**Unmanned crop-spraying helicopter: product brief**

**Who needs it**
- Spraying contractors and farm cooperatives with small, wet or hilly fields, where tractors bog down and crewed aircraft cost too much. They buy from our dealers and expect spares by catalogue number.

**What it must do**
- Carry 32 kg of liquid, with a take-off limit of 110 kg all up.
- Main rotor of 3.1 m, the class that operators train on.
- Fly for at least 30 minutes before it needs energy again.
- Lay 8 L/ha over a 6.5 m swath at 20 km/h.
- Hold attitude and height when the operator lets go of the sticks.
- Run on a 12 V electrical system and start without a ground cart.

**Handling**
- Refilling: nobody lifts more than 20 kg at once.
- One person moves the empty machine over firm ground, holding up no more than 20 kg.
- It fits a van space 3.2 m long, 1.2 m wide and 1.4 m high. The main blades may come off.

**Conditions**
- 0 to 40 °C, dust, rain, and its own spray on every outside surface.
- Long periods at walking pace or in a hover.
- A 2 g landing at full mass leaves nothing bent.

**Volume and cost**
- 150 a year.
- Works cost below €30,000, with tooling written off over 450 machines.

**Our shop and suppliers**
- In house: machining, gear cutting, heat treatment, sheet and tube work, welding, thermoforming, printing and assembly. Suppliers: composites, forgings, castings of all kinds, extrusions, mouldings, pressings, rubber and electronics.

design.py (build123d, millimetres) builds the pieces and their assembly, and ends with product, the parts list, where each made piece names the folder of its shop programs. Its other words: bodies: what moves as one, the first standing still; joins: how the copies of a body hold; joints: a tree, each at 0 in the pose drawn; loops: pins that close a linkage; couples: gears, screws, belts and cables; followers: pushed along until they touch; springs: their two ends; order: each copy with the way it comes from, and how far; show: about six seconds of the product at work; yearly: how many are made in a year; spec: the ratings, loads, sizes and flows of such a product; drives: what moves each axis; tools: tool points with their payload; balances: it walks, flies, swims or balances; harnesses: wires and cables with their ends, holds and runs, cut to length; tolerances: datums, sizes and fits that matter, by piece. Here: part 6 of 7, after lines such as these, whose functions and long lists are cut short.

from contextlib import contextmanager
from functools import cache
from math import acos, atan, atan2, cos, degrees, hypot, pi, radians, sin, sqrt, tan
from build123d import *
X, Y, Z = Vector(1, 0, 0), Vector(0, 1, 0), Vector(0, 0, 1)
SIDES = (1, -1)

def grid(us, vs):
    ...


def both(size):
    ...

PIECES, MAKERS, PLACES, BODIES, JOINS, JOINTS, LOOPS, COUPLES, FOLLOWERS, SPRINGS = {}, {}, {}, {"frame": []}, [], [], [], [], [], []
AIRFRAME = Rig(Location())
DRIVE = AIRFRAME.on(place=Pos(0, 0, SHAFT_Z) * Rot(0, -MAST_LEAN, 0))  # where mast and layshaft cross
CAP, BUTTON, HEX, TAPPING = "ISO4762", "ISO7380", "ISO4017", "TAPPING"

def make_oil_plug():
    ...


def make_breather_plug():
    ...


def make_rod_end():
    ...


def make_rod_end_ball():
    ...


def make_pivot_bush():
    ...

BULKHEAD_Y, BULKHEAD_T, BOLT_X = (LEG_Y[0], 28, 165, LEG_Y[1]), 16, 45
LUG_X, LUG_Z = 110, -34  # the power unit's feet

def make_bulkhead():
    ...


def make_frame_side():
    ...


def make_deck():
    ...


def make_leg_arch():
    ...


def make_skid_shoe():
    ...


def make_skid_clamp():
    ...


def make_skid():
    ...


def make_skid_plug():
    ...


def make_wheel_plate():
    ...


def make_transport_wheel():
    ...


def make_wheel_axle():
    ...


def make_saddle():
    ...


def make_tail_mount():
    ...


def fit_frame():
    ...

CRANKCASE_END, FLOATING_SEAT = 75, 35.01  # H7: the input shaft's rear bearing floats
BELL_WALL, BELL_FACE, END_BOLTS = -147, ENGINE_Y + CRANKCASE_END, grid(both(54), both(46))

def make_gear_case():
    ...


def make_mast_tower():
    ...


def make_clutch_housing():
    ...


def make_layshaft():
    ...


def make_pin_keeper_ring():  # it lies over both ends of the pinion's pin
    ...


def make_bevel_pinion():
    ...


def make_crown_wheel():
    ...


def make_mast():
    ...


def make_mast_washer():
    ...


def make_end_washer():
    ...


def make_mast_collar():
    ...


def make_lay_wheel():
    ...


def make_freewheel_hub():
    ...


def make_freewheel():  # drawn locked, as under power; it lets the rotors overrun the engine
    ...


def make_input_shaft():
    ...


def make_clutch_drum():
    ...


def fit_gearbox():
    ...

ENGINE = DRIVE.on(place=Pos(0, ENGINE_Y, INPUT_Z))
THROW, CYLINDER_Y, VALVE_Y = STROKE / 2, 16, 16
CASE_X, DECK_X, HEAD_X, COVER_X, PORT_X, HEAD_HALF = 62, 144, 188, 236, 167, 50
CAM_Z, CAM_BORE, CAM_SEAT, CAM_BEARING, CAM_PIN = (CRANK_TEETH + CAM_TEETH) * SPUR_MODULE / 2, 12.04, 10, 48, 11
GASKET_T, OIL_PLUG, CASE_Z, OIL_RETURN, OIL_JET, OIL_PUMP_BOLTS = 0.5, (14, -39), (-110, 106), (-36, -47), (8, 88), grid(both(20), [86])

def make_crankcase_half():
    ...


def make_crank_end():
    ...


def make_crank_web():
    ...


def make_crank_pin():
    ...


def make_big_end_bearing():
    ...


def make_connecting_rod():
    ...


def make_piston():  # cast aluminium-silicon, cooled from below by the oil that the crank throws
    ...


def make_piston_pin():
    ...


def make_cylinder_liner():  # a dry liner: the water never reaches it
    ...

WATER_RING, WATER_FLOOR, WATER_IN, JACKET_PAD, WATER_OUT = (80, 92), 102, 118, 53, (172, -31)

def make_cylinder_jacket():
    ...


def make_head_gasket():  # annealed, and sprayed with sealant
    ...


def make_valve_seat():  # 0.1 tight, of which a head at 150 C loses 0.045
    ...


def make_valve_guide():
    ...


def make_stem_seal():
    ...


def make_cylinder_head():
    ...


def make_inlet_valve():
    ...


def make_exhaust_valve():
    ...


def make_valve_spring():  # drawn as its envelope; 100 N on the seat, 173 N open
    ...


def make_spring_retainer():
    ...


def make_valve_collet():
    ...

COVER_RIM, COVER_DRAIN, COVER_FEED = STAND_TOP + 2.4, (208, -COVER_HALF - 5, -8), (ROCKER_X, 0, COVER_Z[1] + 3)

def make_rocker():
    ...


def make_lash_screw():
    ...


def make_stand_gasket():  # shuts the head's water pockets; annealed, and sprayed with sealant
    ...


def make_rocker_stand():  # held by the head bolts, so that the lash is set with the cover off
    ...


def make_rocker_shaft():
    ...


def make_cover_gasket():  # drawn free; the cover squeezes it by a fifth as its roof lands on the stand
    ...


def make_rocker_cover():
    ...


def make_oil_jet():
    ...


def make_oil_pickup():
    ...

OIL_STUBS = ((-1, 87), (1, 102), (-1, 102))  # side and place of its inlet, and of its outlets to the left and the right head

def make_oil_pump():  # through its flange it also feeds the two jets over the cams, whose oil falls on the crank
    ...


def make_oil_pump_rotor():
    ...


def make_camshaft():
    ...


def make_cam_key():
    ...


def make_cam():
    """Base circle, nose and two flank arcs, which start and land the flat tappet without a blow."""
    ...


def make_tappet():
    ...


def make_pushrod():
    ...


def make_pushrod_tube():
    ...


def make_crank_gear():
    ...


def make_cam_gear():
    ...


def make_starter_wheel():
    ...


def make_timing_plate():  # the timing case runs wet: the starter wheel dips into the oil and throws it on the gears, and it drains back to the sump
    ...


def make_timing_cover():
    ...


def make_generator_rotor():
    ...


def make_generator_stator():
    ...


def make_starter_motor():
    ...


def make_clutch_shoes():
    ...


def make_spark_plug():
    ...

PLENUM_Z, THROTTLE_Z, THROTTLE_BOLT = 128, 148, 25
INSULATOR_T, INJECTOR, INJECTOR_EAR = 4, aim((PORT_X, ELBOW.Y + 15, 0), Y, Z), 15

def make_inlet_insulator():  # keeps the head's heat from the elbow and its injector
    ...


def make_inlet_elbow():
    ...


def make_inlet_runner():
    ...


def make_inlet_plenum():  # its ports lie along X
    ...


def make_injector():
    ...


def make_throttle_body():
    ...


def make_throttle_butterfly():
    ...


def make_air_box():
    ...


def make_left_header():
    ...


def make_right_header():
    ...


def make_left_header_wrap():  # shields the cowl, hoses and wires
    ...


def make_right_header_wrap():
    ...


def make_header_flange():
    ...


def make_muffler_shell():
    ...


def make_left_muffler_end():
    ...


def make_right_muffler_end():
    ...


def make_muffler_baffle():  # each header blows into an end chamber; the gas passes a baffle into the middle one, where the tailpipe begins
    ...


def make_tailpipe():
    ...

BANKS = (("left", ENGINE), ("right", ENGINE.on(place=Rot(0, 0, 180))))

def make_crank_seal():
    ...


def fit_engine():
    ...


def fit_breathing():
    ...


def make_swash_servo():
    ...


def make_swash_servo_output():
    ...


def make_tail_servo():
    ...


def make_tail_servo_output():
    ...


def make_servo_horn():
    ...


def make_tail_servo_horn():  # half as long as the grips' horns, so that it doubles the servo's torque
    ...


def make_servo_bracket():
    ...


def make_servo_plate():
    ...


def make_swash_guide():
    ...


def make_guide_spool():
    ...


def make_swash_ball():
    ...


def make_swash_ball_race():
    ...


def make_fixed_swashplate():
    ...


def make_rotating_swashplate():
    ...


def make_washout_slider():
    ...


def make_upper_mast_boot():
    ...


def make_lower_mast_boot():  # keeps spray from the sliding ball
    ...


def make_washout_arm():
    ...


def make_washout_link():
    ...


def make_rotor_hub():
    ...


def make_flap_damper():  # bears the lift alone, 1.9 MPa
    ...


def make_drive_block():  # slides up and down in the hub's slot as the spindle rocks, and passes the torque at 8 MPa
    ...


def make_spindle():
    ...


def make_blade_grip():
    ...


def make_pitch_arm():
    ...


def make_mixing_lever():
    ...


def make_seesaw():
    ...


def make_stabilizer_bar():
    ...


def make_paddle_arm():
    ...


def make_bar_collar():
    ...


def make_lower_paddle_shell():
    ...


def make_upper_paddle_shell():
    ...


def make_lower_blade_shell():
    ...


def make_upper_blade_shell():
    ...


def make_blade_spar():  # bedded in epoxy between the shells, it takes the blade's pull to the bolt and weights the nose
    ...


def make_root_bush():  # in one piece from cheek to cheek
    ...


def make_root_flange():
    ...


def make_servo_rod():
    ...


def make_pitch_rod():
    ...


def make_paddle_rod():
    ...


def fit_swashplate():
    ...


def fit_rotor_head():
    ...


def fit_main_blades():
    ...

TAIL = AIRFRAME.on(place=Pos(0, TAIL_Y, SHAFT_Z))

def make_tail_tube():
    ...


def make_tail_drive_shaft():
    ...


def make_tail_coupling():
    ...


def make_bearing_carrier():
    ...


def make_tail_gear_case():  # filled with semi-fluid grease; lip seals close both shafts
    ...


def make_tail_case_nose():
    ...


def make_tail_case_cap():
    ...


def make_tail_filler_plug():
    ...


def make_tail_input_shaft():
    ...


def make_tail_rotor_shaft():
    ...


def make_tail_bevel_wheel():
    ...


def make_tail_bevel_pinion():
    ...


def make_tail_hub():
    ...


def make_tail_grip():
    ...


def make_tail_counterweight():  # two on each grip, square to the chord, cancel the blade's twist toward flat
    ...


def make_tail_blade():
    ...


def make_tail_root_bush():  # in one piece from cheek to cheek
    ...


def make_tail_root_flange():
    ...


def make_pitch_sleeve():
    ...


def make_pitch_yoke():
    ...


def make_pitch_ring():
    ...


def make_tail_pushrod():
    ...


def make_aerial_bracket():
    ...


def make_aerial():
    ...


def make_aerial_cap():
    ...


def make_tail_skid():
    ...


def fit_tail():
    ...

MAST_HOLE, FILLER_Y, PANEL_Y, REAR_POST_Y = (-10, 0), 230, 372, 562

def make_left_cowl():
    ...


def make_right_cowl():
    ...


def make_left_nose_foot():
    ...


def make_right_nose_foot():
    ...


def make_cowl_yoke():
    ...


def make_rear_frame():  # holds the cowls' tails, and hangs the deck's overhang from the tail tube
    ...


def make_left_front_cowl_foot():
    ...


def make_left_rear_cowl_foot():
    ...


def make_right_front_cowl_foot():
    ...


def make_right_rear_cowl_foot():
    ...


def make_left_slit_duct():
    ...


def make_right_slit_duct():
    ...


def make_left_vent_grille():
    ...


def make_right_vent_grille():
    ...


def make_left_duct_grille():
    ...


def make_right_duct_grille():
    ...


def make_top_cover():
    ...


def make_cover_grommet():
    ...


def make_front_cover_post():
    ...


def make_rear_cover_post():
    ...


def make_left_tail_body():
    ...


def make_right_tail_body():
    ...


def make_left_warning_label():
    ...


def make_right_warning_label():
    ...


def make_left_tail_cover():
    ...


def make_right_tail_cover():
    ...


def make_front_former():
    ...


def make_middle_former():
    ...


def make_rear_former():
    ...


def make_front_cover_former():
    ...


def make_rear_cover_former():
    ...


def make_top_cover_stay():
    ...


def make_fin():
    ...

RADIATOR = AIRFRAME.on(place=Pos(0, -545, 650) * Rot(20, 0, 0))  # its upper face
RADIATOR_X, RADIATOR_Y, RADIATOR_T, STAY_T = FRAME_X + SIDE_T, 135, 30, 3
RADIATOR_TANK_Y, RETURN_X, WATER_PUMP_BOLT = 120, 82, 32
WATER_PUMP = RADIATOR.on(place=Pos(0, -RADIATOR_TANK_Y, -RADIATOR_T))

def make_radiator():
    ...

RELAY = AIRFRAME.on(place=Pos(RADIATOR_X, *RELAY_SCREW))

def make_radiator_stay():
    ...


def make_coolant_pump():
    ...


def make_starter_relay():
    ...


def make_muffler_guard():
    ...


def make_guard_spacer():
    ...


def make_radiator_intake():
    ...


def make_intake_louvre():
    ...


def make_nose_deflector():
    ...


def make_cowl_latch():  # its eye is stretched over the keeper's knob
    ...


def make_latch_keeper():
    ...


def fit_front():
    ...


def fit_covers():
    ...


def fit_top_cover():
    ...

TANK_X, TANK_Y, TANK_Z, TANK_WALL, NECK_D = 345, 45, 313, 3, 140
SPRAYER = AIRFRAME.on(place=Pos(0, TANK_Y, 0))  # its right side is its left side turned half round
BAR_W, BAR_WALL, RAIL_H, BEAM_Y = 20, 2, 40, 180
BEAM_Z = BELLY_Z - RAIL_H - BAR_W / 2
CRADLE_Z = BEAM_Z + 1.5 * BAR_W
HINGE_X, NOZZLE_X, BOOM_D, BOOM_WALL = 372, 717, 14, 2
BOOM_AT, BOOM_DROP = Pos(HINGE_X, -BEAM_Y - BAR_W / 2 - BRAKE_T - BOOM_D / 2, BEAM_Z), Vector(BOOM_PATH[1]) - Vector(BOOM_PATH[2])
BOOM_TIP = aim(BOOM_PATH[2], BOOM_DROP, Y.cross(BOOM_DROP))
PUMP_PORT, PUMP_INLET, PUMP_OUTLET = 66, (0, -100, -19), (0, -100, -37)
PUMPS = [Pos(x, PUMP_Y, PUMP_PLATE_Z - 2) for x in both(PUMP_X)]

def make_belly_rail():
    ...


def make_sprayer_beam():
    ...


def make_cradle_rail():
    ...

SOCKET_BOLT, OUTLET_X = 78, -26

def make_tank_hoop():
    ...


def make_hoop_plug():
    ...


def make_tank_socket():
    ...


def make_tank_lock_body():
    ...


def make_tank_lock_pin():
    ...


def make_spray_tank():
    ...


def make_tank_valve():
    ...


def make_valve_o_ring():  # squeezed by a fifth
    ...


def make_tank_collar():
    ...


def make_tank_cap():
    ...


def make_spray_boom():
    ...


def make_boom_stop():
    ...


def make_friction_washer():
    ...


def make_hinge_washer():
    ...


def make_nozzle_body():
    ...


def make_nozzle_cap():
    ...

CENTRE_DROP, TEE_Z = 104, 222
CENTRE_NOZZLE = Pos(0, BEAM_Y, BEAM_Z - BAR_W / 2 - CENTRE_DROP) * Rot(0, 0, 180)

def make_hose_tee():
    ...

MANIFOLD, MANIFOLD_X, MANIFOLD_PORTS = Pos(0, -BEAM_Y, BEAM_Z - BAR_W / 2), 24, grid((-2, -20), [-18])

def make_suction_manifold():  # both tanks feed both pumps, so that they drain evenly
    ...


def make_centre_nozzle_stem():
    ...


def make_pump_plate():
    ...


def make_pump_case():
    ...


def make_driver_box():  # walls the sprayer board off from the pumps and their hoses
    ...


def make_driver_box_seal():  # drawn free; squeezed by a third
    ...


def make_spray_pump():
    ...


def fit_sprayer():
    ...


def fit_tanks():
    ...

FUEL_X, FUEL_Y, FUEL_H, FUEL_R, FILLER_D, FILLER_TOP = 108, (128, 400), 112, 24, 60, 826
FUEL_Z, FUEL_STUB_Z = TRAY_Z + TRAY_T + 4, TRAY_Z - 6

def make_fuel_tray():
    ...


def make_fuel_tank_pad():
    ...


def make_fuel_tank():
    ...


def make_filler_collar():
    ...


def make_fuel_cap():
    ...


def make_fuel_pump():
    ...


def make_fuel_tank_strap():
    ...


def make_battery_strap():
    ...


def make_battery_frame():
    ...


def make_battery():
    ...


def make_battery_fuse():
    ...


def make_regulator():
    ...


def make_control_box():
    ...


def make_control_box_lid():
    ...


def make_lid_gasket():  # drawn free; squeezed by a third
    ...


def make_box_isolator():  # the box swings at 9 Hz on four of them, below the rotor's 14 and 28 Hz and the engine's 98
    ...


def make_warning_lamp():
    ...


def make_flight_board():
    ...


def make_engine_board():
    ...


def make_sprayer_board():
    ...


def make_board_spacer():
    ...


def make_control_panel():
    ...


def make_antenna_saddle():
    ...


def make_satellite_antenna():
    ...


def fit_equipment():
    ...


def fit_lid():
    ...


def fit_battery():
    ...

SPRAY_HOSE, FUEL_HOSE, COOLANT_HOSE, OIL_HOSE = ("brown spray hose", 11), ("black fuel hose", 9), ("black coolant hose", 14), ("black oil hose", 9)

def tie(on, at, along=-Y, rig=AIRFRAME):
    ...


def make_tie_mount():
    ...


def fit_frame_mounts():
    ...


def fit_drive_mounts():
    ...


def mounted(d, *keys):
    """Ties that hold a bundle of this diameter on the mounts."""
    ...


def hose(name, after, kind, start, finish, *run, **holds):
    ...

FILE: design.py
def hoses():
    found, port = [], lambda s, k: ("Suction manifold-1", (s * MANIFOLD_X, *MANIFOLD_PORTS[k]), X * s, SPRAYER.on(place=MANIFOLD))
    stubs = [("Oil pump-1", (s * 27, y, CAM_Z), X * s, ENGINE) for s, y in OIL_STUBS]
    found.append(hose("Oil suction", "@engine", OIL_HOSE, ("Oil pickup-1", (OIL_PLUG[0] + 20, OIL_PLUG[1], CASE_Z[0] - 7), X, BANKS[1][1]), stubs[0], 270,
                      *[ENGINE.point(*p) for p in ((-82, 55, -80), (-85, 60, 30))]))
    for k, (s, (side, bank), (feed, back, oil)) in enumerate(zip(SIDES, BANKS, ((305, 205, 255), (270, 230, 260))), 1):
        head = bank.on(place=Pos(0, CYLINDER_Y, 0))
        water_in = (f"Hose nipple 10-{2 * k - 1}", (s * WATER_IN, s * CYLINDER_Y - JACKET_PAD - 14, 0), -Y, ENGINE)
        water_out = (f"Hose nipple 10-{2 * k}", (*WATER_OUT, HEAD_HALF + 14), Z, head)
        found += [hose(f"Coolant feed {side}", WIRED, COOLANT_HOSE, ("Coolant pump-1", (s * 12, 36, -52), Y, WATER_PUMP), water_in, feed),
                  hose(f"Coolant return {side}", WIRED, COOLANT_HOSE, water_out, ("Radiator-1", (s * RETURN_X, RADIATOR_Y + 12, -RADIATOR_T / 2), Y, RADIATOR), back),
                  hose(f"Oil feed {side}", WIRED, OIL_HOSE, stubs[k], (f"Oil jet-{k}", (COVER_FEED[0], s * 20, COVER_FEED[2] + 7), Y * s, head), oil, ENGINE.point(s * 150, 108 + 12 * s, 88)),
                  hose(f"Oil drain {side}", WIRED, OIL_HOSE, (f"Hose nipple 6-{k + 2}", (COVER_DRAIN[0], COVER_DRAIN[1] - 14, COVER_DRAIN[2]), -Y, head),
                       (f"Hose nipple 6-{k}", (CASE_X + 14, *OIL_RETURN), X, bank), 180, bank.point(170, -72, -36)),
                  hose(f"Suction {side}", SPRAYING, SPRAY_HOSE, (f"Tank socket-{k}", (s * (TANK_X + OUTLET_X - 32), TANK_Y, CRADLE_Z - 15), X * -s),
                       port(s, 1), 405, (s * 200, -10, 252), (s * 185, -100, 232), (s * 130, -155, 226)),
                  hose(f"Pump feed {side}", SPRAYING, SPRAY_HOSE, port(s, 0), (f"Spray pump-{k}", PUMP_INLET, -Y, SPRAYER.on(place=PUMPS[k - 1])), 92)]
    pump = [("Fuel pump-1", (s * 34, FILLER_Y, FUEL_STUB_Z), X * s) for s in SIDES]
    injector = [(f"Injector-{k}", (0, 0, 34), Z, bank.on(place=INJECTOR)) for k, (_, bank) in enumerate(BANKS, 1)]
    delivery = [(f"Spray pump-{k}", PUMP_OUTLET, -Y, SPRAYER.on(place=at)) for k, at in enumerate(PUMPS, 1)]
    halves = (SPRAYER, SPRAYER.on(place=Rot(0, 0, 180)))
    nozzle = lambda k, rig: (f"Nozzle body-{k}", (-46, 0, -8), -X, rig)
    tee = lambda at, out: ("Hose tee-1", at, out, SPRAYER.on(place=Pos(0, BEAM_Y, TEE_Z)))
    along = [dict(beam=tie(f"Sprayer beam-{k}", (250, -BEAM_Y, BEAM_Z - 16), X, half), boom=tie(f"Spray boom-{k}", (55, -12, 8), X, half.on(place=BOOM_AT))) for k, half in enumerate(halves, 1)]
    fold = [("beam", 202, half.point(HINGE_X - 10, -BEAM_Y - 45, BEAM_Z + 14), "boom", 244) for half in halves]  # the hose passes in front of the hinge, so folding takes up no length
    return found + [
        hose("Fuel left", WIRED, FUEL_HOSE, pump[0], injector[0], 285, (110, 180, 620), "left", 190, **mounted(FUEL_HOSE[1], "left")),
        hose("Fuel right", WIRED, FUEL_HOSE, pump[1], injector[1], 285, (-110, 180, 615), "right", 430, (-125, -180, 620), "runner", 255, (-150, -430, 635), (-166, -470, 565),
             **mounted(FUEL_HOSE[1], "right"), runner=tie("Inlet runner-2", (-100, -65.6, PLENUM_Z + 16), (-0.4, -0.9, 0), ENGINE)),
        # The right pump feeds both side nozzles, 1.6 L/min; the left pump feeds the centre nozzle, 0.8 L/min.
        hose("Spray left", SPRAYING, SPRAY_HOSE, tee((24, -17, 0), X), nozzle(2, halves[0].on(place=BOOM_AT * BOOM_TIP)), 520, (135, 170, 222), (160, -50, 212), (195, -122, 214), *fold[0], **along[0]),
        hose("Spray rear", SPRAYING, SPRAY_HOSE, delivery[1], tee((0, -41, 0), -Y), 545, (-115, -128, 210), (-160, -85, 208), (-140, 100, 215), (-60, 132, 220)),
        hose("Spray right", SPRAYING, SPRAY_HOSE, tee((-24, -17, 0), -X), nozzle(3, halves[1].on(place=BOOM_AT * BOOM_TIP)), 235, *fold[1], **along[1]),
        hose("Spray centre", SPRAYING, SPRAY_HOSE, delivery[0], nozzle(1, SPRAYER.on(place=CENTRE_NOZZLE)), 535, (108, -128, 208), (134, -85, 192), (128, 130, 195), (108, 212, 150)),
    ]


WIRED, PLUMBED, SPRAYING = "Fuel cap-1", "@right beam", "@right tank"  # the steps after which they are laid

# ---------------------------------------------------------------- the whole

fit_frame()
fit_frame_mounts()
fit_battery()
with DRIVE.aside("power unit", Z * 200):
    fit_gearbox()
    with ENGINE.aside("engine", Y * -80):
        fit_engine()
    for x, z in END_BOLTS:
        ENGINE.screws(HEX, 8, 25, Y, (x, CRANKCASE_END + 10, z))
DRIVE.screws(CAP, 6, 25, Z, *[(x, y, LUG_Z + 12) for x, y in grid(both(LUG_X), BULKHEAD_Y[:2])])
fit_front()
fit_breathing()
fit_tail()
fit_equipment()
fit_swashplate()
fit_drive_mounts()
fit_top_cover()
AIRFRAME.put(make_fuel_cap, Pos(0, FILLER_Y, FILLER_TOP), Z * 30)
fit_rotor_head()
fit_sprayer()
fit_covers()
fit_lid()
fit_tanks()
fit_main_blades()

if __name__ == "__main__":
    assembly = Compound(children=[
        PLACES["Deck"][0] * make_deck(),  # Deck-1
        *[place * make_bulkhead() for place in PLACES["Bulkhead"]],  # Bulkhead
        *[place * make_saddle() for place in PLACES["Saddle"]],  # Saddle

        *[place * MAKERS["Hexagon bolt M6x25, thread lock"]() for place in PLACES["Hexagon bolt M6x25, thread lock"]],  # Hexagon bolt M6x25, thread lock
        *[place * make_tail_mount() for place in PLACES["Tail mount"]],  # Tail mount
        *[place * make_frame_side() for place in PLACES["Frame side"]],  # Frame side
        *[place * MAKERS["Button screw M6x12, thread lock"]() for place in PLACES["Button screw M6x12, thread lock"]],  # Button screw M6x12, thread lock
        *[place * make_leg_arch() for place in PLACES["Leg arch"]],  # Leg arch
        *[place * MAKERS["Cap screw M6x25, thread lock"]() for place in PLACES["Cap screw M6x25, thread lock"]],  # Cap screw M6x25, thread lock
        *[place * make_skid() for place in PLACES["Skid"]],  # Skid
        *[place * MAKERS["Button screw M6x30, thread lock"]() for place in PLACES["Button screw M6x30, thread lock"]],  # Button screw M6x30, thread lock
        *[place * make_skid_shoe() for place in PLACES["Skid shoe"]],  # Skid shoe
        *[place * MAKERS["Button screw M5x16, thread lock"]() for place in PLACES["Button screw M5x16, thread lock"]],  # Button screw M5x16, thread lock
        *[place * make_skid_clamp() for place in PLACES["Skid clamp"]],  # Skid clamp
        *[place * make_skid_plug() for place in PLACES["Skid plug"]],  # Skid plug
        *[place * make_wheel_plate() for place in PLACES["Wheel plate"]],  # Wheel plate
        *[place * make_wheel_axle() for place in PLACES["Wheel axle"]],  # Wheel axle
        *[place * make_transport_wheel() for place in PLACES["Transport wheel"]],  # Transport wheel
        *[place * MAKERS["Button screw M5x35, thread lock"]() for place in PLACES["Button screw M5x35, thread lock"]],  # Button screw M5x35, thread lock
        *[place * MAKERS["Lock nut M5"]() for place in PLACES["Lock nut M5"]],  # Lock nut M5
        *[place * MAKERS["Button screw M6x35, thread lock"]() for place in PLACES["Button screw M6x35, thread lock"]],  # Button screw M6x35, thread lock
        *[place * MAKERS["Lock nut M6"]() for place in PLACES["Lock nut M6"]],  # Lock nut M6
        *[place * make_tie_mount() for place in PLACES["Tie mount"]],  # Tie mount
        *[place * MAKERS["Cable grommet 2x12"]() for place in PLACES["Cable grommet 2x12"]],  # Cable grommet 2x12
        PLACES["Battery frame"][0] * make_battery_frame(),  # Battery frame-1
        PLACES["Battery"][0] * make_battery(),  # Battery-1
        PLACES["Battery fuse"][0] * make_battery_fuse(),  # Battery fuse-1
        PLACES["Battery strap"][0] * make_battery_strap(),  # Battery strap-1
        *[place * MAKERS["Cap screw M5x12, thread lock"]() for place in PLACES["Cap screw M5x12, thread lock"]],  # Cap screw M5x12, thread lock
        PLACES["Gear case"][0] * make_gear_case(),  # Gear case-1
        *[place * make_oil_plug() for place in PLACES["Oil plug"]],  # Oil plug
        *[place * MAKERS["Dowel pin 6x16"]() for place in PLACES["Dowel pin 6x16"]],  # Dowel pin 6x16
        PLACES["Bearing 6203 outer ring"][0] * MAKERS["Bearing 6203 outer ring"](),  # Bearing 6203 outer ring-1
        PLACES["Bearing 6203 inner ring"][0] * MAKERS["Bearing 6203 inner ring"](),  # Bearing 6203 inner ring-1
        *[place * MAKERS["Bearing 6003 outer ring"]() for place in PLACES["Bearing 6003 outer ring"]],  # Bearing 6003 outer ring
        *[place * MAKERS["Bearing 6003 inner ring"]() for place in PLACES["Bearing 6003 inner ring"]],  # Bearing 6003 inner ring
        PLACES["Bevel pinion"][0] * make_bevel_pinion(),  # Bevel pinion-1
        PLACES["Layshaft"][0] * make_layshaft(),  # Layshaft-1
        PLACES["Shaft seal 17x35"][0] * MAKERS["Shaft seal 17x35"](),  # Shaft seal 17x35-1
        PLACES["Dowel pin 6x26"][0] * MAKERS["Dowel pin 6x26"](),  # Dowel pin 6x26-1
        PLACES["Pin keeper ring"][0] * make_pin_keeper_ring(),  # Pin keeper ring-1
        PLACES["Freewheel hub"][0] * make_freewheel_hub(),  # Freewheel hub-1
        PLACES["Dowel pin 6x24"][0] * MAKERS["Dowel pin 6x24"](),  # Dowel pin 6x24-1
        PLACES["Lay wheel"][0] * make_lay_wheel(),  # Lay wheel-1
        PLACES["Freewheel"][0] * make_freewheel(),  # Freewheel-1
        PLACES["Clutch housing"][0] * make_clutch_housing(),  # Clutch housing-1
        PLACES["Bearing 6004 outer ring"][0] * MAKERS["Bearing 6004 outer ring"](),  # Bearing 6004 outer ring-1
        PLACES["Bearing 6004 inner ring"][0] * MAKERS["Bearing 6004 inner ring"](),  # Bearing 6004 inner ring-1
        PLACES["Input shaft"][0] * make_input_shaft(),  # Input shaft-1
        PLACES["Shaft seal 30x42"][0] * MAKERS["Shaft seal 30x42"](),  # Shaft seal 30x42-1
        *[place * MAKERS["Cap screw M6x45, thread lock"]() for place in PLACES["Cap screw M6x45, thread lock"]],  # Cap screw M6x45, thread lock
        PLACES["Clutch drum"][0] * make_clutch_drum(),  # Clutch drum-1
        *[place * make_end_washer() for place in PLACES["End washer"]],  # End washer
        *[place * MAKERS["Hexagon bolt M8x16, thread lock"]() for place in PLACES["Hexagon bolt M8x16, thread lock"]],  # Hexagon bolt M8x16, thread lock
        PLACES["Mast tower"][0] * make_mast_tower(),  # Mast tower-1
        *[place * make_breather_plug() for place in PLACES["Breather plug"]],  # Breather plug
        *[place * MAKERS["Bearing 6205 outer ring"]() for place in PLACES["Bearing 6205 outer ring"]],  # Bearing 6205 outer ring
        *[place * MAKERS["Bearing 6205 inner ring"]() for place in PLACES["Bearing 6205 inner ring"]],  # Bearing 6205 inner ring
        PLACES["Bearing 6005 outer ring"][0] * MAKERS["Bearing 6005 outer ring"](),  # Bearing 6005 outer ring-1
        PLACES["Bearing 6005 inner ring"][0] * MAKERS["Bearing 6005 inner ring"](),  # Bearing 6005 inner ring-1
        PLACES["Mast"][0] * make_mast(),  # Mast-1
        PLACES["Crown wheel"][0] * make_crown_wheel(),  # Crown wheel-1
        PLACES["Mast washer"][0] * make_mast_washer(),  # Mast washer-1
        PLACES["Hexagon bolt M12x25, thread lock"][0] * MAKERS["Hexagon bolt M12x25, thread lock"](),  # Hexagon bolt M12x25, thread lock-1
        PLACES["Mast collar"][0] * make_mast_collar(),  # Mast collar-1
        PLACES["Set screw M6x6, thread lock"][0] * MAKERS["Set screw M6x6, thread lock"](),  # Set screw M6x6, thread lock-1
        *[place * MAKERS["Cap screw M6x20, thread lock"]() for place in PLACES["Cap screw M6x20, thread lock"]],  # Cap screw M6x20, thread lock
        *[place * make_crankcase_half() for place in PLACES["Crankcase half"]],  # Crankcase half
        *[place * MAKERS["Hose nipple 6"]() for place in PLACES["Hose nipple 6"]],  # Hose nipple 6
        *[place * make_tappet() for place in PLACES["Tappet"]],  # Tappet
        PLACES["Crank web"][0] * make_crank_web(),  # Crank web-1
        *[place * make_crank_pin() for place in PLACES["Crank pin"]],  # Crank pin
        *[place * make_big_end_bearing() for place in PLACES["Big end bearing"]],  # Big end bearing
        *[place * make_connecting_rod() for place in PLACES["Connecting rod"]],  # Connecting rod
        *[place * make_crank_end() for place in PLACES["Crank end"]],  # Crank end
        *[place * MAKERS["Retaining ring DIN 472 52"]() for place in PLACES["Retaining ring DIN 472 52"]],  # Retaining ring DIN 472 52
        PLACES["Crank seal"][0] * make_crank_seal(),  # Crank seal-1
        PLACES["Camshaft"][0] * make_camshaft(),  # Camshaft-1
        *[place * make_cam() for place in PLACES["Cam"]],  # Cam
        *[place * MAKERS["Dowel pin 4x16"]() for place in PLACES["Dowel pin 4x16"]],  # Dowel pin 4x16
        *[place * MAKERS["Bearing 6001 outer ring"]() for place in PLACES["Bearing 6001 outer ring"]],  # Bearing 6001 outer ring
        *[place * MAKERS["Bearing 6001 inner ring"]() for place in PLACES["Bearing 6001 inner ring"]],  # Bearing 6001 inner ring
        PLACES["Cam key"][0] * make_cam_key(),  # Cam key-1
        *[place * MAKERS["Retaining ring DIN 472 28"]() for place in PLACES["Retaining ring DIN 472 28"]],  # Retaining ring DIN 472 28
        PLACES["Oil pickup"][0] * make_oil_pickup(),  # Oil pickup-1
        PLACES["Oil pump"][0] * make_oil_pump(),  # Oil pump-1
        PLACES["Oil pump rotor"][0] * make_oil_pump_rotor(),  # Oil pump rotor-1
        *[place * MAKERS["Cap screw M5x16, thread lock"]() for place in PLACES["Cap screw M5x16, thread lock"]],  # Cap screw M5x16, thread lock
        PLACES["Timing plate"][0] * make_timing_plate(),  # Timing plate-1
        PLACES["Crank gear"][0] * make_crank_gear(),  # Crank gear-1
        PLACES["Cam gear"][0] * make_cam_gear(),  # Cam gear-1
        PLACES["Starter wheel"][0] * make_starter_wheel(),  # Starter wheel-1
        PLACES["Generator rotor"][0] * make_generator_rotor(),  # Generator rotor-1
        PLACES["Clutch shoes"][0] * make_clutch_shoes(),  # Clutch shoes-1
        PLACES["Timing cover"][0] * make_timing_cover(),  # Timing cover-1
        PLACES["Generator stator"][0] * make_generator_stator(),  # Generator stator-1
        *[place * MAKERS["Cap screw M5x45, thread lock"]() for place in PLACES["Cap screw M5x45, thread lock"]],  # Cap screw M5x45, thread lock
        PLACES["Starter motor"][0] * make_starter_motor(),  # Starter motor-1
        *[place * MAKERS["Cap screw M6x16, thread lock"]() for place in PLACES["Cap screw M6x16, thread lock"]],  # Cap screw M6x16, thread lock
        *[place * make_piston() for place in PLACES["Piston"]],  # Piston
        *[place * MAKERS["Oil control ring"]() for place in PLACES["Oil control ring"]],  # Oil control ring
        *[place * MAKERS["Piston ring"]() for place in PLACES["Piston ring"]],  # Piston ring
        *[place * make_piston_pin() for place in PLACES["Piston pin"]],  # Piston pin
        *[place * make_cylinder_jacket() for place in PLACES["Cylinder jacket"]],  # Cylinder jacket
        *[place * MAKERS["Hose nipple 10"]() for place in PLACES["Hose nipple 10"]],  # Hose nipple 10
        *[place * make_cylinder_liner() for place in PLACES["Cylinder liner"]],  # Cylinder liner
        *[place * make_head_gasket() for place in PLACES["Head gasket"]],  # Head gasket
        *[place * make_cylinder_head() for place in PLACES["Cylinder head"]],  # Cylinder head
        *[place * make_valve_seat() for place in PLACES["Valve seat"]],  # Valve seat
        *[place * make_valve_guide() for place in PLACES["Valve guide"]],  # Valve guide
        *[place * make_inlet_valve() for place in PLACES["Inlet valve"]],  # Inlet valve
        *[place * make_stem_seal() for place in PLACES["Stem seal"]],  # Stem seal
        *[place * make_valve_spring() for place in PLACES["Valve spring"]],  # Valve spring
        *[place * make_spring_retainer() for place in PLACES["Spring retainer"]],  # Spring retainer
        *[place * make_valve_collet() for place in PLACES["Valve collet"]],  # Valve collet
        *[place * make_exhaust_valve() for place in PLACES["Exhaust valve"]],  # Exhaust valve
        *[place * make_pushrod_tube() for place in PLACES["Pushrod tube"]],  # Pushrod tube
        *[place * MAKERS["O-ring 9x1.5"]() for place in PLACES["O-ring 9x1.5"]],  # O-ring 9x1.5
        *[place * make_stand_gasket() for place in PLACES["Stand gasket"]],  # Stand gasket
        *[place * make_rocker_stand() for place in PLACES["Rocker stand"]],  # Rocker stand
        *[place * MAKERS["Washer M8"]() for place in PLACES["Washer M8"]],  # Washer M8
        *[place * MAKERS["Cap screw M8x150, thread lock"]() for place in PLACES["Cap screw M8x150, thread lock"]],  # Cap screw M8x150, thread lock
        *[place * make_spark_plug() for place in PLACES["Spark plug"]],  # Spark plug
        *[place * make_rocker_shaft() for place in PLACES["Rocker shaft"]],  # Rocker shaft
        *[place * make_pushrod() for place in PLACES["Pushrod"]],  # Pushrod
        *[place * make_rocker() for place in PLACES["Rocker"]],  # Rocker
        *[place * MAKERS["Retaining clip 6"]() for place in PLACES["Retaining clip 6"]],  # Retaining clip 6
        *[place * make_lash_screw() for place in PLACES["Lash screw"]],  # Lash screw
        *[place * MAKERS["Jam nut M5"]() for place in PLACES["Jam nut M5"]],  # Jam nut M5
        *[place * make_cover_gasket() for place in PLACES["Cover gasket"]],  # Cover gasket
        *[place * make_rocker_cover() for place in PLACES["Rocker cover"]],  # Rocker cover
        *[place * make_oil_jet() for place in PLACES["Oil jet"]],  # Oil jet
        *[place * MAKERS["Hexagon bolt M8x25, thread lock"]() for place in PLACES["Hexagon bolt M8x25, thread lock"]],  # Hexagon bolt M8x25, thread lock
        PLACES["Radiator"][0] * make_radiator(),  # Radiator-1
        *[place * make_radiator_stay() for place in PLACES["Radiator stay"]],  # Radiator stay
        *[place * MAKERS["Button screw M5x10, thread lock"]() for place in PLACES["Button screw M5x10, thread lock"]],  # Button screw M5x10, thread lock
        PLACES["Starter relay"][0] * make_starter_relay(),  # Starter relay-1
        PLACES["Coolant pump"][0] * make_coolant_pump(),  # Coolant pump-1
        *[place * make_guard_spacer() for place in PLACES["Guard spacer"]],  # Guard spacer
        *[place * make_muffler_guard() for place in PLACES["Muffler guard"]],  # Muffler guard
        *[place * MAKERS["Cap screw M6x120, thread lock"]() for place in PLACES["Cap screw M6x120, thread lock"]],  # Cap screw M6x120, thread lock
        *[place * make_inlet_insulator() for place in PLACES["Inlet insulator"]],  # Inlet insulator
        PLACES["Inlet plenum"][0] * make_inlet_plenum(),  # Inlet plenum-1
        *[place * make_inlet_runner() for place in PLACES["Inlet runner"]],  # Inlet runner
        *[place * make_inlet_elbow() for place in PLACES["Inlet elbow"]],  # Inlet elbow
        *[place * make_injector() for place in PLACES["Injector"]],  # Injector
        *[place * MAKERS["Cap screw M4x10, thread lock"]() for place in PLACES["Cap screw M4x10, thread lock"]],  # Cap screw M4x10, thread lock
        *[place * MAKERS["Cap screw M5x20, thread lock"]() for place in PLACES["Cap screw M5x20, thread lock"]],  # Cap screw M5x20, thread lock
        PLACES["Throttle body"][0] * make_throttle_body(),  # Throttle body-1
        PLACES["Throttle butterfly"][0] * make_throttle_butterfly(),  # Throttle butterfly-1
        *[place * MAKERS["Cap screw M4x12, thread lock"]() for place in PLACES["Cap screw M4x12, thread lock"]],  # Cap screw M4x12, thread lock
        PLACES["Air box"][0] * make_air_box(),  # Air box-1
        PLACES["Muffler shell"][0] * make_muffler_shell(),  # Muffler shell-1
        *[place * make_muffler_baffle() for place in PLACES["Muffler baffle"]],  # Muffler baffle
        PLACES["Left muffler end"][0] * make_left_muffler_end(),  # Left muffler end-1
        PLACES["Left header"][0] * make_left_header(),  # Left header-1
        *[place * make_header_flange() for place in PLACES["Header flange"]],  # Header flange
        PLACES["Right muffler end"][0] * make_right_muffler_end(),  # Right muffler end-1
        PLACES["Right header"][0] * make_right_header(),  # Right header-1
        PLACES["Tailpipe"][0] * make_tailpipe(),  # Tailpipe-1
        PLACES["Left header wrap"][0] * make_left_header_wrap(),  # Left header wrap-1
        PLACES["Right header wrap"][0] * make_right_header_wrap(),  # Right header wrap-1
        PLACES["Tail coupling"][0] * make_tail_coupling(),  # Tail coupling-1
        *[place * MAKERS["Dowel pin 4x30"]() for place in PLACES["Dowel pin 4x30"]],  # Dowel pin 4x30
        PLACES["Tail tube"][0] * make_tail_tube(),  # Tail tube-1
        *[place * MAKERS["Cap screw M5x30, thread lock"]() for place in PLACES["Cap screw M5x30, thread lock"]],  # Cap screw M5x30, thread lock
        PLACES["Rear frame"][0] * make_rear_frame(),  # Rear frame-1
        PLACES["Top cover stay"][0] * make_top_cover_stay(),  # Top cover stay-1
        PLACES["Front former"][0] * make_front_former(),  # Front former-1
        PLACES["Middle former"][0] * make_middle_former(),  # Middle former-1
        PLACES["Rear former"][0] * make_rear_former(),  # Rear former-1
        PLACES["Front cover former"][0] * make_front_cover_former(),  # Front cover former-1
        PLACES["Rear cover former"][0] * make_rear_cover_former(),  # Rear cover former-1
        *[place * MAKERS["Tapping screw 4.2x16"]() for place in PLACES["Tapping screw 4.2x16"]],  # Tapping screw 4.2x16
        PLACES["Tail case nose"][0] * make_tail_case_nose(),  # Tail case nose-1
        PLACES["Tail input shaft"][0] * make_tail_input_shaft(),  # Tail input shaft-1
        *[place * MAKERS["Bearing 6901 outer ring"]() for place in PLACES["Bearing 6901 outer ring"]],  # Bearing 6901 outer ring
        *[place * MAKERS["Bearing 6901 inner ring"]() for place in PLACES["Bearing 6901 inner ring"]],  # Bearing 6901 inner ring
        *[place * MAKERS["Shaft seal 12x24"]() for place in PLACES["Shaft seal 12x24"]],  # Shaft seal 12x24
        PLACES["Tail bevel wheel"][0] * make_tail_bevel_wheel(),  # Tail bevel wheel-1
        *[place * MAKERS["Dowel pin 4x20"]() for place in PLACES["Dowel pin 4x20"]],  # Dowel pin 4x20
        PLACES["Tail gear case"][0] * make_tail_gear_case(),  # Tail gear case-1
        *[place * MAKERS["Cap screw M4x16, thread lock"]() for place in PLACES["Cap screw M4x16, thread lock"]],  # Cap screw M4x16, thread lock
        PLACES["Tail rotor shaft"][0] * make_tail_rotor_shaft(),  # Tail rotor shaft-1
        PLACES["Tail bevel pinion"][0] * make_tail_bevel_pinion(),  # Tail bevel pinion-1
        PLACES["Tail case cap"][0] * make_tail_case_cap(),  # Tail case cap-1
        *[place * MAKERS["Button screw M4x12, thread lock"]() for place in PLACES["Button screw M4x12, thread lock"]],  # Button screw M4x12, thread lock
        PLACES["Tail filler plug"][0] * make_tail_filler_plug(),  # Tail filler plug-1
        PLACES["Tail drive shaft"][0] * make_tail_drive_shaft(),  # Tail drive shaft-1
        *[place * make_bearing_carrier() for place in PLACES["Bearing carrier"]],  # Bearing carrier
        *[place * MAKERS["Bearing 6802 outer ring"]() for place in PLACES["Bearing 6802 outer ring"]],  # Bearing 6802 outer ring
        *[place * MAKERS["Bearing 6802 inner ring"]() for place in PLACES["Bearing 6802 inner ring"]],  # Bearing 6802 inner ring
        *[place * MAKERS["Tapping screw 4.2x13"]() for place in PLACES["Tapping screw 4.2x13"]],  # Tapping screw 4.2x13
        PLACES["Tail servo"][0] * make_tail_servo(),  # Tail servo-1
        PLACES["Tail servo output"][0] * make_tail_servo_output(),  # Tail servo output-1
        PLACES["Tail servo horn"][0] * make_tail_servo_horn(),  # Tail servo horn-1
        *[place * MAKERS["Washer M3"]() for place in PLACES["Washer M3"]],  # Washer M3
        *[place * MAKERS["Cap screw M3x8, thread lock"]() for place in PLACES["Cap screw M3x8, thread lock"]],  # Cap screw M3x8, thread lock
        PLACES["Tail pushrod"][0] * make_tail_pushrod(),  # Tail pushrod-1
        *[place * MAKERS["Jam nut M4"]() for place in PLACES["Jam nut M4"]],  # Jam nut M4
        *[place * make_rod_end() for place in PLACES["Rod end"]],  # Rod end
        *[place * make_rod_end_ball() for place in PLACES["Rod end ball"]],  # Rod end ball
        PLACES["Fuel tray"][0] * make_fuel_tray(),  # Fuel tray-1
        *[place * make_fuel_tank_pad() for place in PLACES["Fuel tank pad"]],  # Fuel tank pad
        PLACES["Fuel tank"][0] * make_fuel_tank(),  # Fuel tank-1
        PLACES["Filler collar"][0] * make_filler_collar(),  # Filler collar-1
        *[place * MAKERS["Tank seal 24"]() for place in PLACES["Tank seal 24"]],  # Tank seal 24
        PLACES["Fuel pump"][0] * make_fuel_pump(),  # Fuel pump-1
        PLACES["Tank nut M24"][0] * MAKERS["Tank nut M24"](),  # Tank nut M24-1
        PLACES["Fuel tank strap"][0] * make_fuel_tank_strap(),  # Fuel tank strap-1
        PLACES["Regulator"][0] * make_regulator(),  # Regulator-1
        PLACES["Control box"][0] * make_control_box(),  # Control box-1
        *[place * MAKERS["Sealing grommet 3x10"]() for place in PLACES["Sealing grommet 3x10"]],  # Sealing grommet 3x10
        *[place * MAKERS["Sealing grommet 3x6"]() for place in PLACES["Sealing grommet 3x6"]],  # Sealing grommet 3x6
        PLACES["Sealing grommet 3x5.5"][0] * MAKERS["Sealing grommet 3x5.5"](),  # Sealing grommet 3x5.5-1
        PLACES["Sealing grommet 3x6.5"][0] * MAKERS["Sealing grommet 3x6.5"](),  # Sealing grommet 3x6.5-1
        *[place * make_board_spacer() for place in PLACES["Board spacer"]],  # Board spacer
        PLACES["Flight board"][0] * make_flight_board(),  # Flight board-1
        *[place * MAKERS["Cap screw M3x6, thread lock"]() for place in PLACES["Cap screw M3x6, thread lock"]],  # Cap screw M3x6, thread lock
        PLACES["Engine board"][0] * make_engine_board(),  # Engine board-1
        PLACES["Warning lamp"][0] * make_warning_lamp(),  # Warning lamp-1
        *[place * MAKERS["Button screw M4x14, thread lock"]() for place in PLACES["Button screw M4x14, thread lock"]],  # Button screw M4x14, thread lock
        *[place * MAKERS["Lock nut M4"]() for place in PLACES["Lock nut M4"]],  # Lock nut M4
        *[place * make_box_isolator() for place in PLACES["Box isolator"]],  # Box isolator
        PLACES["Servo plate"][0] * make_servo_plate(),  # Servo plate-1
        PLACES["Swash guide"][0] * make_swash_guide(),  # Swash guide-1
        PLACES["Front cover post"][0] * make_front_cover_post(),  # Front cover post-1
        PLACES["Rear cover post"][0] * make_rear_cover_post(),  # Rear cover post-1
        *[place * make_servo_bracket() for place in PLACES["Servo bracket"]],  # Servo bracket
        *[place * make_swash_servo() for place in PLACES["Swash servo"]],  # Swash servo
        *[place * make_swash_servo_output() for place in PLACES["Swash servo output"]],  # Swash servo output
        *[place * make_servo_horn() for place in PLACES["Servo horn"]],  # Servo horn
        PLACES["Cowl yoke"][0] * make_cowl_yoke(),  # Cowl yoke-1
        PLACES["Fixed swashplate"][0] * make_fixed_swashplate(),  # Fixed swashplate-1
        PLACES["Swash ball race"][0] * make_swash_ball_race(),  # Swash ball race-1
        PLACES["Swash ball"][0] * make_swash_ball(),  # Swash ball-1
        PLACES["Rotating swashplate"][0] * make_rotating_swashplate(),  # Rotating swashplate-1
        PLACES["Bearing 6810 outer ring"][0] * MAKERS["Bearing 6810 outer ring"](),  # Bearing 6810 outer ring-1
        PLACES["Bearing 6810 inner ring"][0] * MAKERS["Bearing 6810 inner ring"](),  # Bearing 6810 inner ring-1
        PLACES["Retaining ring SB 65"][0] * MAKERS["Retaining ring SB 65"](),  # Retaining ring SB 65-1
        PLACES["Retaining ring SW 50"][0] * MAKERS["Retaining ring SW 50"](),  # Retaining ring SW 50-1
        PLACES["Guide spool"][0] * make_guide_spool(),  # Guide spool-1
        PLACES["Dowel pin 5x36"][0] * MAKERS["Dowel pin 5x36"](),  # Dowel pin 5x36-1
        *[place * make_servo_rod() for place in PLACES["Servo rod"]],  # Servo rod
        PLACES["Top cover"][0] * make_top_cover(),  # Top cover-1
        *[place * make_cover_grommet() for place in PLACES["Cover grommet"]],  # Cover grommet
        PLACES["Control panel"][0] * make_control_panel(),  # Control panel-1
        *[place * MAKERS["Button screw M5x20, thread lock"]() for place in PLACES["Button screw M5x20, thread lock"]],  # Button screw M5x20, thread lock
        *[place * MAKERS["Tapping screw 4.2x22"]() for place in PLACES["Tapping screw 4.2x22"]],  # Tapping screw 4.2x22
        PLACES["Fuel cap"][0] * make_fuel_cap(),  # Fuel cap-1
        PLACES["Washout slider"][0] * make_washout_slider(),  # Washout slider-1
        PLACES["Upper mast boot"][0] * make_upper_mast_boot(),  # Upper mast boot-1
        PLACES["Lower mast boot"][0] * make_lower_mast_boot(),  # Lower mast boot-1
        *[place * make_pivot_bush() for place in PLACES["Pivot bush"]],  # Pivot bush
        *[place * make_washout_arm() for place in PLACES["Washout arm"]],  # Washout arm
        *[place * MAKERS["Washer M4"]() for place in PLACES["Washer M4"]],  # Washer M4
        *[place * make_washout_link() for place in PLACES["Washout link"]],  # Washout link
        *[place * MAKERS["Link stud M4x18, thread lock"]() for place in PLACES["Link stud M4x18, thread lock"]],  # Link stud M4x18, thread lock
        PLACES["Rotor hub"][0] * make_rotor_hub(),  # Rotor hub-1
        *[place * MAKERS["Dowel pin 4x60"]() for place in PLACES["Dowel pin 4x60"]],  # Dowel pin 4x60
        PLACES["Shank bolt M10x56"][0] * MAKERS["Shank bolt M10x56"](),  # Shank bolt M10x56-1
        *[place * MAKERS["Washer M10"]() for place in PLACES["Washer M10"]],  # Washer M10
        *[place * MAKERS["Lock nut M10"]() for place in PLACES["Lock nut M10"]],  # Lock nut M10
        *[place * make_flap_damper() for place in PLACES["Flap damper"]],  # Flap damper
        PLACES["Spindle"][0] * make_spindle(),  # Spindle-1
        *[place * make_drive_block() for place in PLACES["Drive block"]],  # Drive block
        *[place * MAKERS["Shim ring 20"]() for place in PLACES["Shim ring 20"]],  # Shim ring 20
        *[place * make_blade_grip() for place in PLACES["Blade grip"]],  # Blade grip
        *[place * MAKERS["Bearing 6804 outer ring"]() for place in PLACES["Bearing 6804 outer ring"]],  # Bearing 6804 outer ring
        *[place * MAKERS["Bearing 6804 inner ring"]() for place in PLACES["Bearing 6804 inner ring"]],  # Bearing 6804 inner ring
        *[place * MAKERS["Thrust bearing 15 housing ring"]() for place in PLACES["Thrust bearing 15 housing ring"]],  # Thrust bearing 15 housing ring

        *[place * MAKERS["Thrust bearing 15 shaft ring"]() for place in PLACES["Thrust bearing 15 shaft ring"]],  # Thrust bearing 15 shaft ring
        *[place * MAKERS["Shim ring 15"]() for place in PLACES["Shim ring 15"]],  # Shim ring 15
        *[place * MAKERS["Bearing 6002 outer ring"]() for place in PLACES["Bearing 6002 outer ring"]],  # Bearing 6002 outer ring
        *[place * MAKERS["Bearing 6002 inner ring"]() for place in PLACES["Bearing 6002 inner ring"]],  # Bearing 6002 inner ring
        *[place * MAKERS["Cap screw M10x20, thread lock"]() for place in PLACES["Cap screw M10x20, thread lock"]],  # Cap screw M10x20, thread lock
        *[place * make_pitch_arm() for place in PLACES["Pitch arm"]],  # Pitch arm
        *[place * make_mixing_lever() for place in PLACES["Mixing lever"]],  # Mixing lever
        PLACES["Seesaw"][0] * make_seesaw(),  # Seesaw-1
        *[place * MAKERS["Bearing 6800 outer ring"]() for place in PLACES["Bearing 6800 outer ring"]],  # Bearing 6800 outer ring
        *[place * MAKERS["Bearing 6800 inner ring"]() for place in PLACES["Bearing 6800 inner ring"]],  # Bearing 6800 inner ring
        *[place * make_paddle_arm() for place in PLACES["Paddle arm"]],  # Paddle arm
        PLACES["Stabilizer bar"][0] * make_stabilizer_bar(),  # Stabilizer bar-1
        *[place * MAKERS["Set screw M5x6, thread lock"]() for place in PLACES["Set screw M5x6, thread lock"]],  # Set screw M5x6, thread lock
        *[place * make_bar_collar() for place in PLACES["Bar collar"]],  # Bar collar
        *[place * make_lower_paddle_shell() for place in PLACES["Lower paddle shell"]],  # Lower paddle shell
        *[place * make_upper_paddle_shell() for place in PLACES["Upper paddle shell"]],  # Upper paddle shell
        *[place * MAKERS["Button screw M4x25, thread lock"]() for place in PLACES["Button screw M4x25, thread lock"]],  # Button screw M4x25, thread lock
        *[place * make_pitch_rod() for place in PLACES["Pitch rod"]],  # Pitch rod
        *[place * MAKERS["Cap screw M4x14, thread lock"]() for place in PLACES["Cap screw M4x14, thread lock"]],  # Cap screw M4x14, thread lock
        *[place * MAKERS["Link stud M4x29, thread lock"]() for place in PLACES["Link stud M4x29, thread lock"]],  # Link stud M4x29, thread lock
        *[place * make_paddle_rod() for place in PLACES["Paddle rod"]],  # Paddle rod
        *[place * make_belly_rail() for place in PLACES["Belly rail"]],  # Belly rail
        *[place * MAKERS["Crush sleeve 38"]() for place in PLACES["Crush sleeve 38"]],  # Crush sleeve 38
        *[place * MAKERS["Cap screw M6x12, thread lock"]() for place in PLACES["Cap screw M6x12, thread lock"]],  # Cap screw M6x12, thread lock
        PLACES["Pump plate"][0] * make_pump_plate(),  # Pump plate-1
        PLACES["Sealing grommet 2x6"][0] * MAKERS["Sealing grommet 2x6"](),  # Sealing grommet 2x6-1
        *[place * make_spray_pump() for place in PLACES["Spray pump"]],  # Spray pump
        *[place * MAKERS["Button screw M4x10, thread lock"]() for place in PLACES["Button screw M4x10, thread lock"]],  # Button screw M4x10, thread lock
        PLACES["Sprayer board"][0] * make_sprayer_board(),  # Sprayer board-1
        PLACES["Driver box"][0] * make_driver_box(),  # Driver box-1
        PLACES["Driver box seal"][0] * make_driver_box_seal(),  # Driver box seal-1
        *[place * MAKERS["Sealing grommet 2x3.5"]() for place in PLACES["Sealing grommet 2x3.5"]],  # Sealing grommet 2x3.5
        *[place * MAKERS["Cap screw M6x50, thread lock"]() for place in PLACES["Cap screw M6x50, thread lock"]],  # Cap screw M6x50, thread lock
        *[place * make_sprayer_beam() for place in PLACES["Sprayer beam"]],  # Sprayer beam
        *[place * MAKERS["Crush sleeve 18"]() for place in PLACES["Crush sleeve 18"]],  # Crush sleeve 18
        PLACES["Suction manifold"][0] * make_suction_manifold(),  # Suction manifold-1
        *[place * MAKERS["Hexagon bolt M6x30, thread lock"]() for place in PLACES["Hexagon bolt M6x30, thread lock"]],  # Hexagon bolt M6x30, thread lock
        *[place * MAKERS["Cap screw M6x70, thread lock"]() for place in PLACES["Cap screw M6x70, thread lock"]],  # Cap screw M6x70, thread lock
        PLACES["Centre nozzle stem"][0] * make_centre_nozzle_stem(),  # Centre nozzle stem-1
        PLACES["Hose tee"][0] * make_hose_tee(),  # Hose tee-1
        *[place * make_nozzle_body() for place in PLACES["Nozzle body"]],  # Nozzle body
        *[place * make_nozzle_cap() for place in PLACES["Nozzle cap"]],  # Nozzle cap
        PLACES["Left tail body"][0] * make_left_tail_body(),  # Left tail body-1
        PLACES["Left warning label"][0] * make_left_warning_label(),  # Left warning label-1
        PLACES["Left tail cover"][0] * make_left_tail_cover(),  # Left tail cover-1
        PLACES["Right tail body"][0] * make_right_tail_body(),  # Right tail body-1
        PLACES["Right warning label"][0] * make_right_warning_label(),  # Right warning label-1
        PLACES["Right tail cover"][0] * make_right_tail_cover(),  # Right tail cover-1
        PLACES["Fin"][0] * make_fin(),  # Fin-1
        PLACES["Pitch ring"][0] * make_pitch_ring(),  # Pitch ring-1
        PLACES["Retaining ring SB 24"][0] * MAKERS["Retaining ring SB 24"](),  # Retaining ring SB 24-1
        PLACES["Pitch sleeve"][0] * make_pitch_sleeve(),  # Pitch sleeve-1
        PLACES["Dowel pin 5x50"][0] * MAKERS["Dowel pin 5x50"](),  # Dowel pin 5x50-1
        PLACES["Pitch yoke"][0] * make_pitch_yoke(),  # Pitch yoke-1
        PLACES["Tail hub"][0] * make_tail_hub(),  # Tail hub-1
        *[place * MAKERS["Dowel pin 3x45"]() for place in PLACES["Dowel pin 3x45"]],  # Dowel pin 3x45
        *[place * MAKERS["Shim ring 8"]() for place in PLACES["Shim ring 8"]],  # Shim ring 8
        *[place * make_tail_grip() for place in PLACES["Tail grip"]],  # Tail grip
        *[place * MAKERS["Bearing 688 outer ring"]() for place in PLACES["Bearing 688 outer ring"]],  # Bearing 688 outer ring
        *[place * MAKERS["Bearing 688 inner ring"]() for place in PLACES["Bearing 688 inner ring"]],  # Bearing 688 inner ring
        *[place * make_tail_counterweight() for place in PLACES["Tail counterweight"]],  # Tail counterweight
        *[place * MAKERS["Thrust bearing 8 housing ring"]() for place in PLACES["Thrust bearing 8 housing ring"]],  # Thrust bearing 8 housing ring
        *[place * MAKERS["Thrust bearing 8 shaft ring"]() for place in PLACES["Thrust bearing 8 shaft ring"]],  # Thrust bearing 8 shaft ring
        *[place * MAKERS["Washer M5"]() for place in PLACES["Washer M5"]],  # Washer M5
        *[place * MAKERS["Cap screw M5x10, thread lock"]() for place in PLACES["Cap screw M5x10, thread lock"]],  # Cap screw M5x10, thread lock
        *[place * MAKERS["Link stud M4x21, thread lock"]() for place in PLACES["Link stud M4x21, thread lock"]],  # Link stud M4x21, thread lock
        *[place * make_tail_blade() for place in PLACES["Tail blade"]],  # Tail blade
        *[place * make_tail_root_bush() for place in PLACES["Tail root bush"]],  # Tail root bush
        *[place * make_tail_root_flange() for place in PLACES["Tail root flange"]],  # Tail root flange
        *[place * MAKERS["Shank bolt M5x34"]() for place in PLACES["Shank bolt M5x34"]],  # Shank bolt M5x34
        PLACES["Aerial bracket"][0] * make_aerial_bracket(),  # Aerial bracket-1
        PLACES["Tail skid"][0] * make_tail_skid(),  # Tail skid-1
        *[place * make_aerial() for place in PLACES["Aerial"]],  # Aerial
        *[place * make_aerial_cap() for place in PLACES["Aerial cap"]],  # Aerial cap
        PLACES["Antenna saddle"][0] * make_antenna_saddle(),  # Antenna saddle-1
        PLACES["Satellite antenna"][0] * make_satellite_antenna(),  # Satellite antenna-1
        PLACES["Left cowl"][0] * make_left_cowl(),  # Left cowl-1
        PLACES["Left slit duct"][0] * make_left_slit_duct(),  # Left slit duct-1
        PLACES["Left front cowl foot"][0] * make_left_front_cowl_foot(),  # Left front cowl foot-1
        PLACES["Left rear cowl foot"][0] * make_left_rear_cowl_foot(),  # Left rear cowl foot-1
        PLACES["Left nose foot"][0] * make_left_nose_foot(),  # Left nose foot-1
        PLACES["Left vent grille"][0] * make_left_vent_grille(),  # Left vent grille-1
        PLACES["Left duct grille"][0] * make_left_duct_grille(),  # Left duct grille-1
        *[place * MAKERS["Button screw M3x10"]() for place in PLACES["Button screw M3x10"]],  # Button screw M3x10
        *[place * MAKERS["Lock nut M3"]() for place in PLACES["Lock nut M3"]],  # Lock nut M3
        PLACES["Right cowl"][0] * make_right_cowl(),  # Right cowl-1
        PLACES["Right slit duct"][0] * make_right_slit_duct(),  # Right slit duct-1
        PLACES["Right front cowl foot"][0] * make_right_front_cowl_foot(),  # Right front cowl foot-1
        PLACES["Right rear cowl foot"][0] * make_right_rear_cowl_foot(),  # Right rear cowl foot-1
        PLACES["Right nose foot"][0] * make_right_nose_foot(),  # Right nose foot-1
        PLACES["Right vent grille"][0] * make_right_vent_grille(),  # Right vent grille-1
        PLACES["Right duct grille"][0] * make_right_duct_grille(),  # Right duct grille-1
        *[place * make_cowl_latch() for place in PLACES["Cowl latch"]],  # Cowl latch
        *[place * make_latch_keeper() for place in PLACES["Latch keeper"]],  # Latch keeper
        PLACES["Radiator intake"][0] * make_radiator_intake(),  # Radiator intake-1
        PLACES["Intake louvre"][0] * make_intake_louvre(),  # Intake louvre-1
        PLACES["Nose deflector"][0] * make_nose_deflector(),  # Nose deflector-1
        *[place * MAKERS["Button screw M5x12, thread lock"]() for place in PLACES["Button screw M5x12, thread lock"]],  # Button screw M5x12, thread lock
        PLACES["Control box lid"][0] * make_control_box_lid(),  # Control box lid-1
        PLACES["Lid gasket"][0] * make_lid_gasket(),  # Lid gasket-1
        PLACES["Pump case"][0] * make_pump_case(),  # Pump case-1
        *[place * make_cradle_rail() for place in PLACES["Cradle rail"]],  # Cradle rail
        *[place * make_tank_socket() for place in PLACES["Tank socket"]],  # Tank socket
        *[place * make_tank_lock_body() for place in PLACES["Tank lock body"]],  # Tank lock body
        *[place * make_tank_lock_pin() for place in PLACES["Tank lock pin"]],  # Tank lock pin
        *[place * make_tank_hoop() for place in PLACES["Tank hoop"]],  # Tank hoop
        *[place * make_hoop_plug() for place in PLACES["Hoop plug"]],  # Hoop plug
        *[place * MAKERS["Button screw M6x45, thread lock"]() for place in PLACES["Button screw M6x45, thread lock"]],  # Button screw M6x45, thread lock
        *[place * make_boom_stop() for place in PLACES["Boom stop"]],  # Boom stop
        *[place * make_friction_washer() for place in PLACES["Friction washer"]],  # Friction washer
        *[place * make_spray_boom() for place in PLACES["Spray boom"]],  # Spray boom
        *[place * make_hinge_washer() for place in PLACES["Hinge washer"]],  # Hinge washer
        *[place * make_spray_tank() for place in PLACES["Spray tank"]],  # Spray tank
        *[place * MAKERS["Tank seal 16"]() for place in PLACES["Tank seal 16"]],  # Tank seal 16
        *[place * make_tank_valve() for place in PLACES["Tank valve"]],  # Tank valve
        *[place * MAKERS["Tank nut M16"]() for place in PLACES["Tank nut M16"]],  # Tank nut M16
        *[place * make_valve_o_ring() for place in PLACES["Valve o ring"]],  # Valve o ring
        *[place * make_tank_collar() for place in PLACES["Tank collar"]],  # Tank collar
        *[place * make_tank_cap() for place in PLACES["Tank cap"]],  # Tank cap
        *[place * make_lower_blade_shell() for place in PLACES["Lower blade shell"]],  # Lower blade shell
        *[place * make_blade_spar() for place in PLACES["Blade spar"]],  # Blade spar
        *[place * make_upper_blade_shell() for place in PLACES["Upper blade shell"]],  # Upper blade shell
        *[place * make_root_bush() for place in PLACES["Root bush"]],  # Root bush
        *[place * make_root_flange() for place in PLACES["Root flange"]],  # Root flange
        *[place * MAKERS["Shank bolt M10x62"]() for place in PLACES["Shank bolt M10x62"]],  # Shank bolt M10x62
    ])

SERVO_DRIVES = [{"joint": f"servo {k}", "by": [f"Swash servo-{k}", f"Swash servo output-{k}"], "rated": 2.5, "peak": 5, "speed": 300} for k in (1, 2, 3)]


def flying(turns, throttle, servos, tail):
    controls = {f"servo {k + 1}": angle for k, angle in enumerate(servos)}
    return {"move": {"main rotor": 360 * turns, "throttle": throttle, **controls, "tail servo": tail, "stabilizer flap": 0}, "seconds": 1.5, "steady": True}
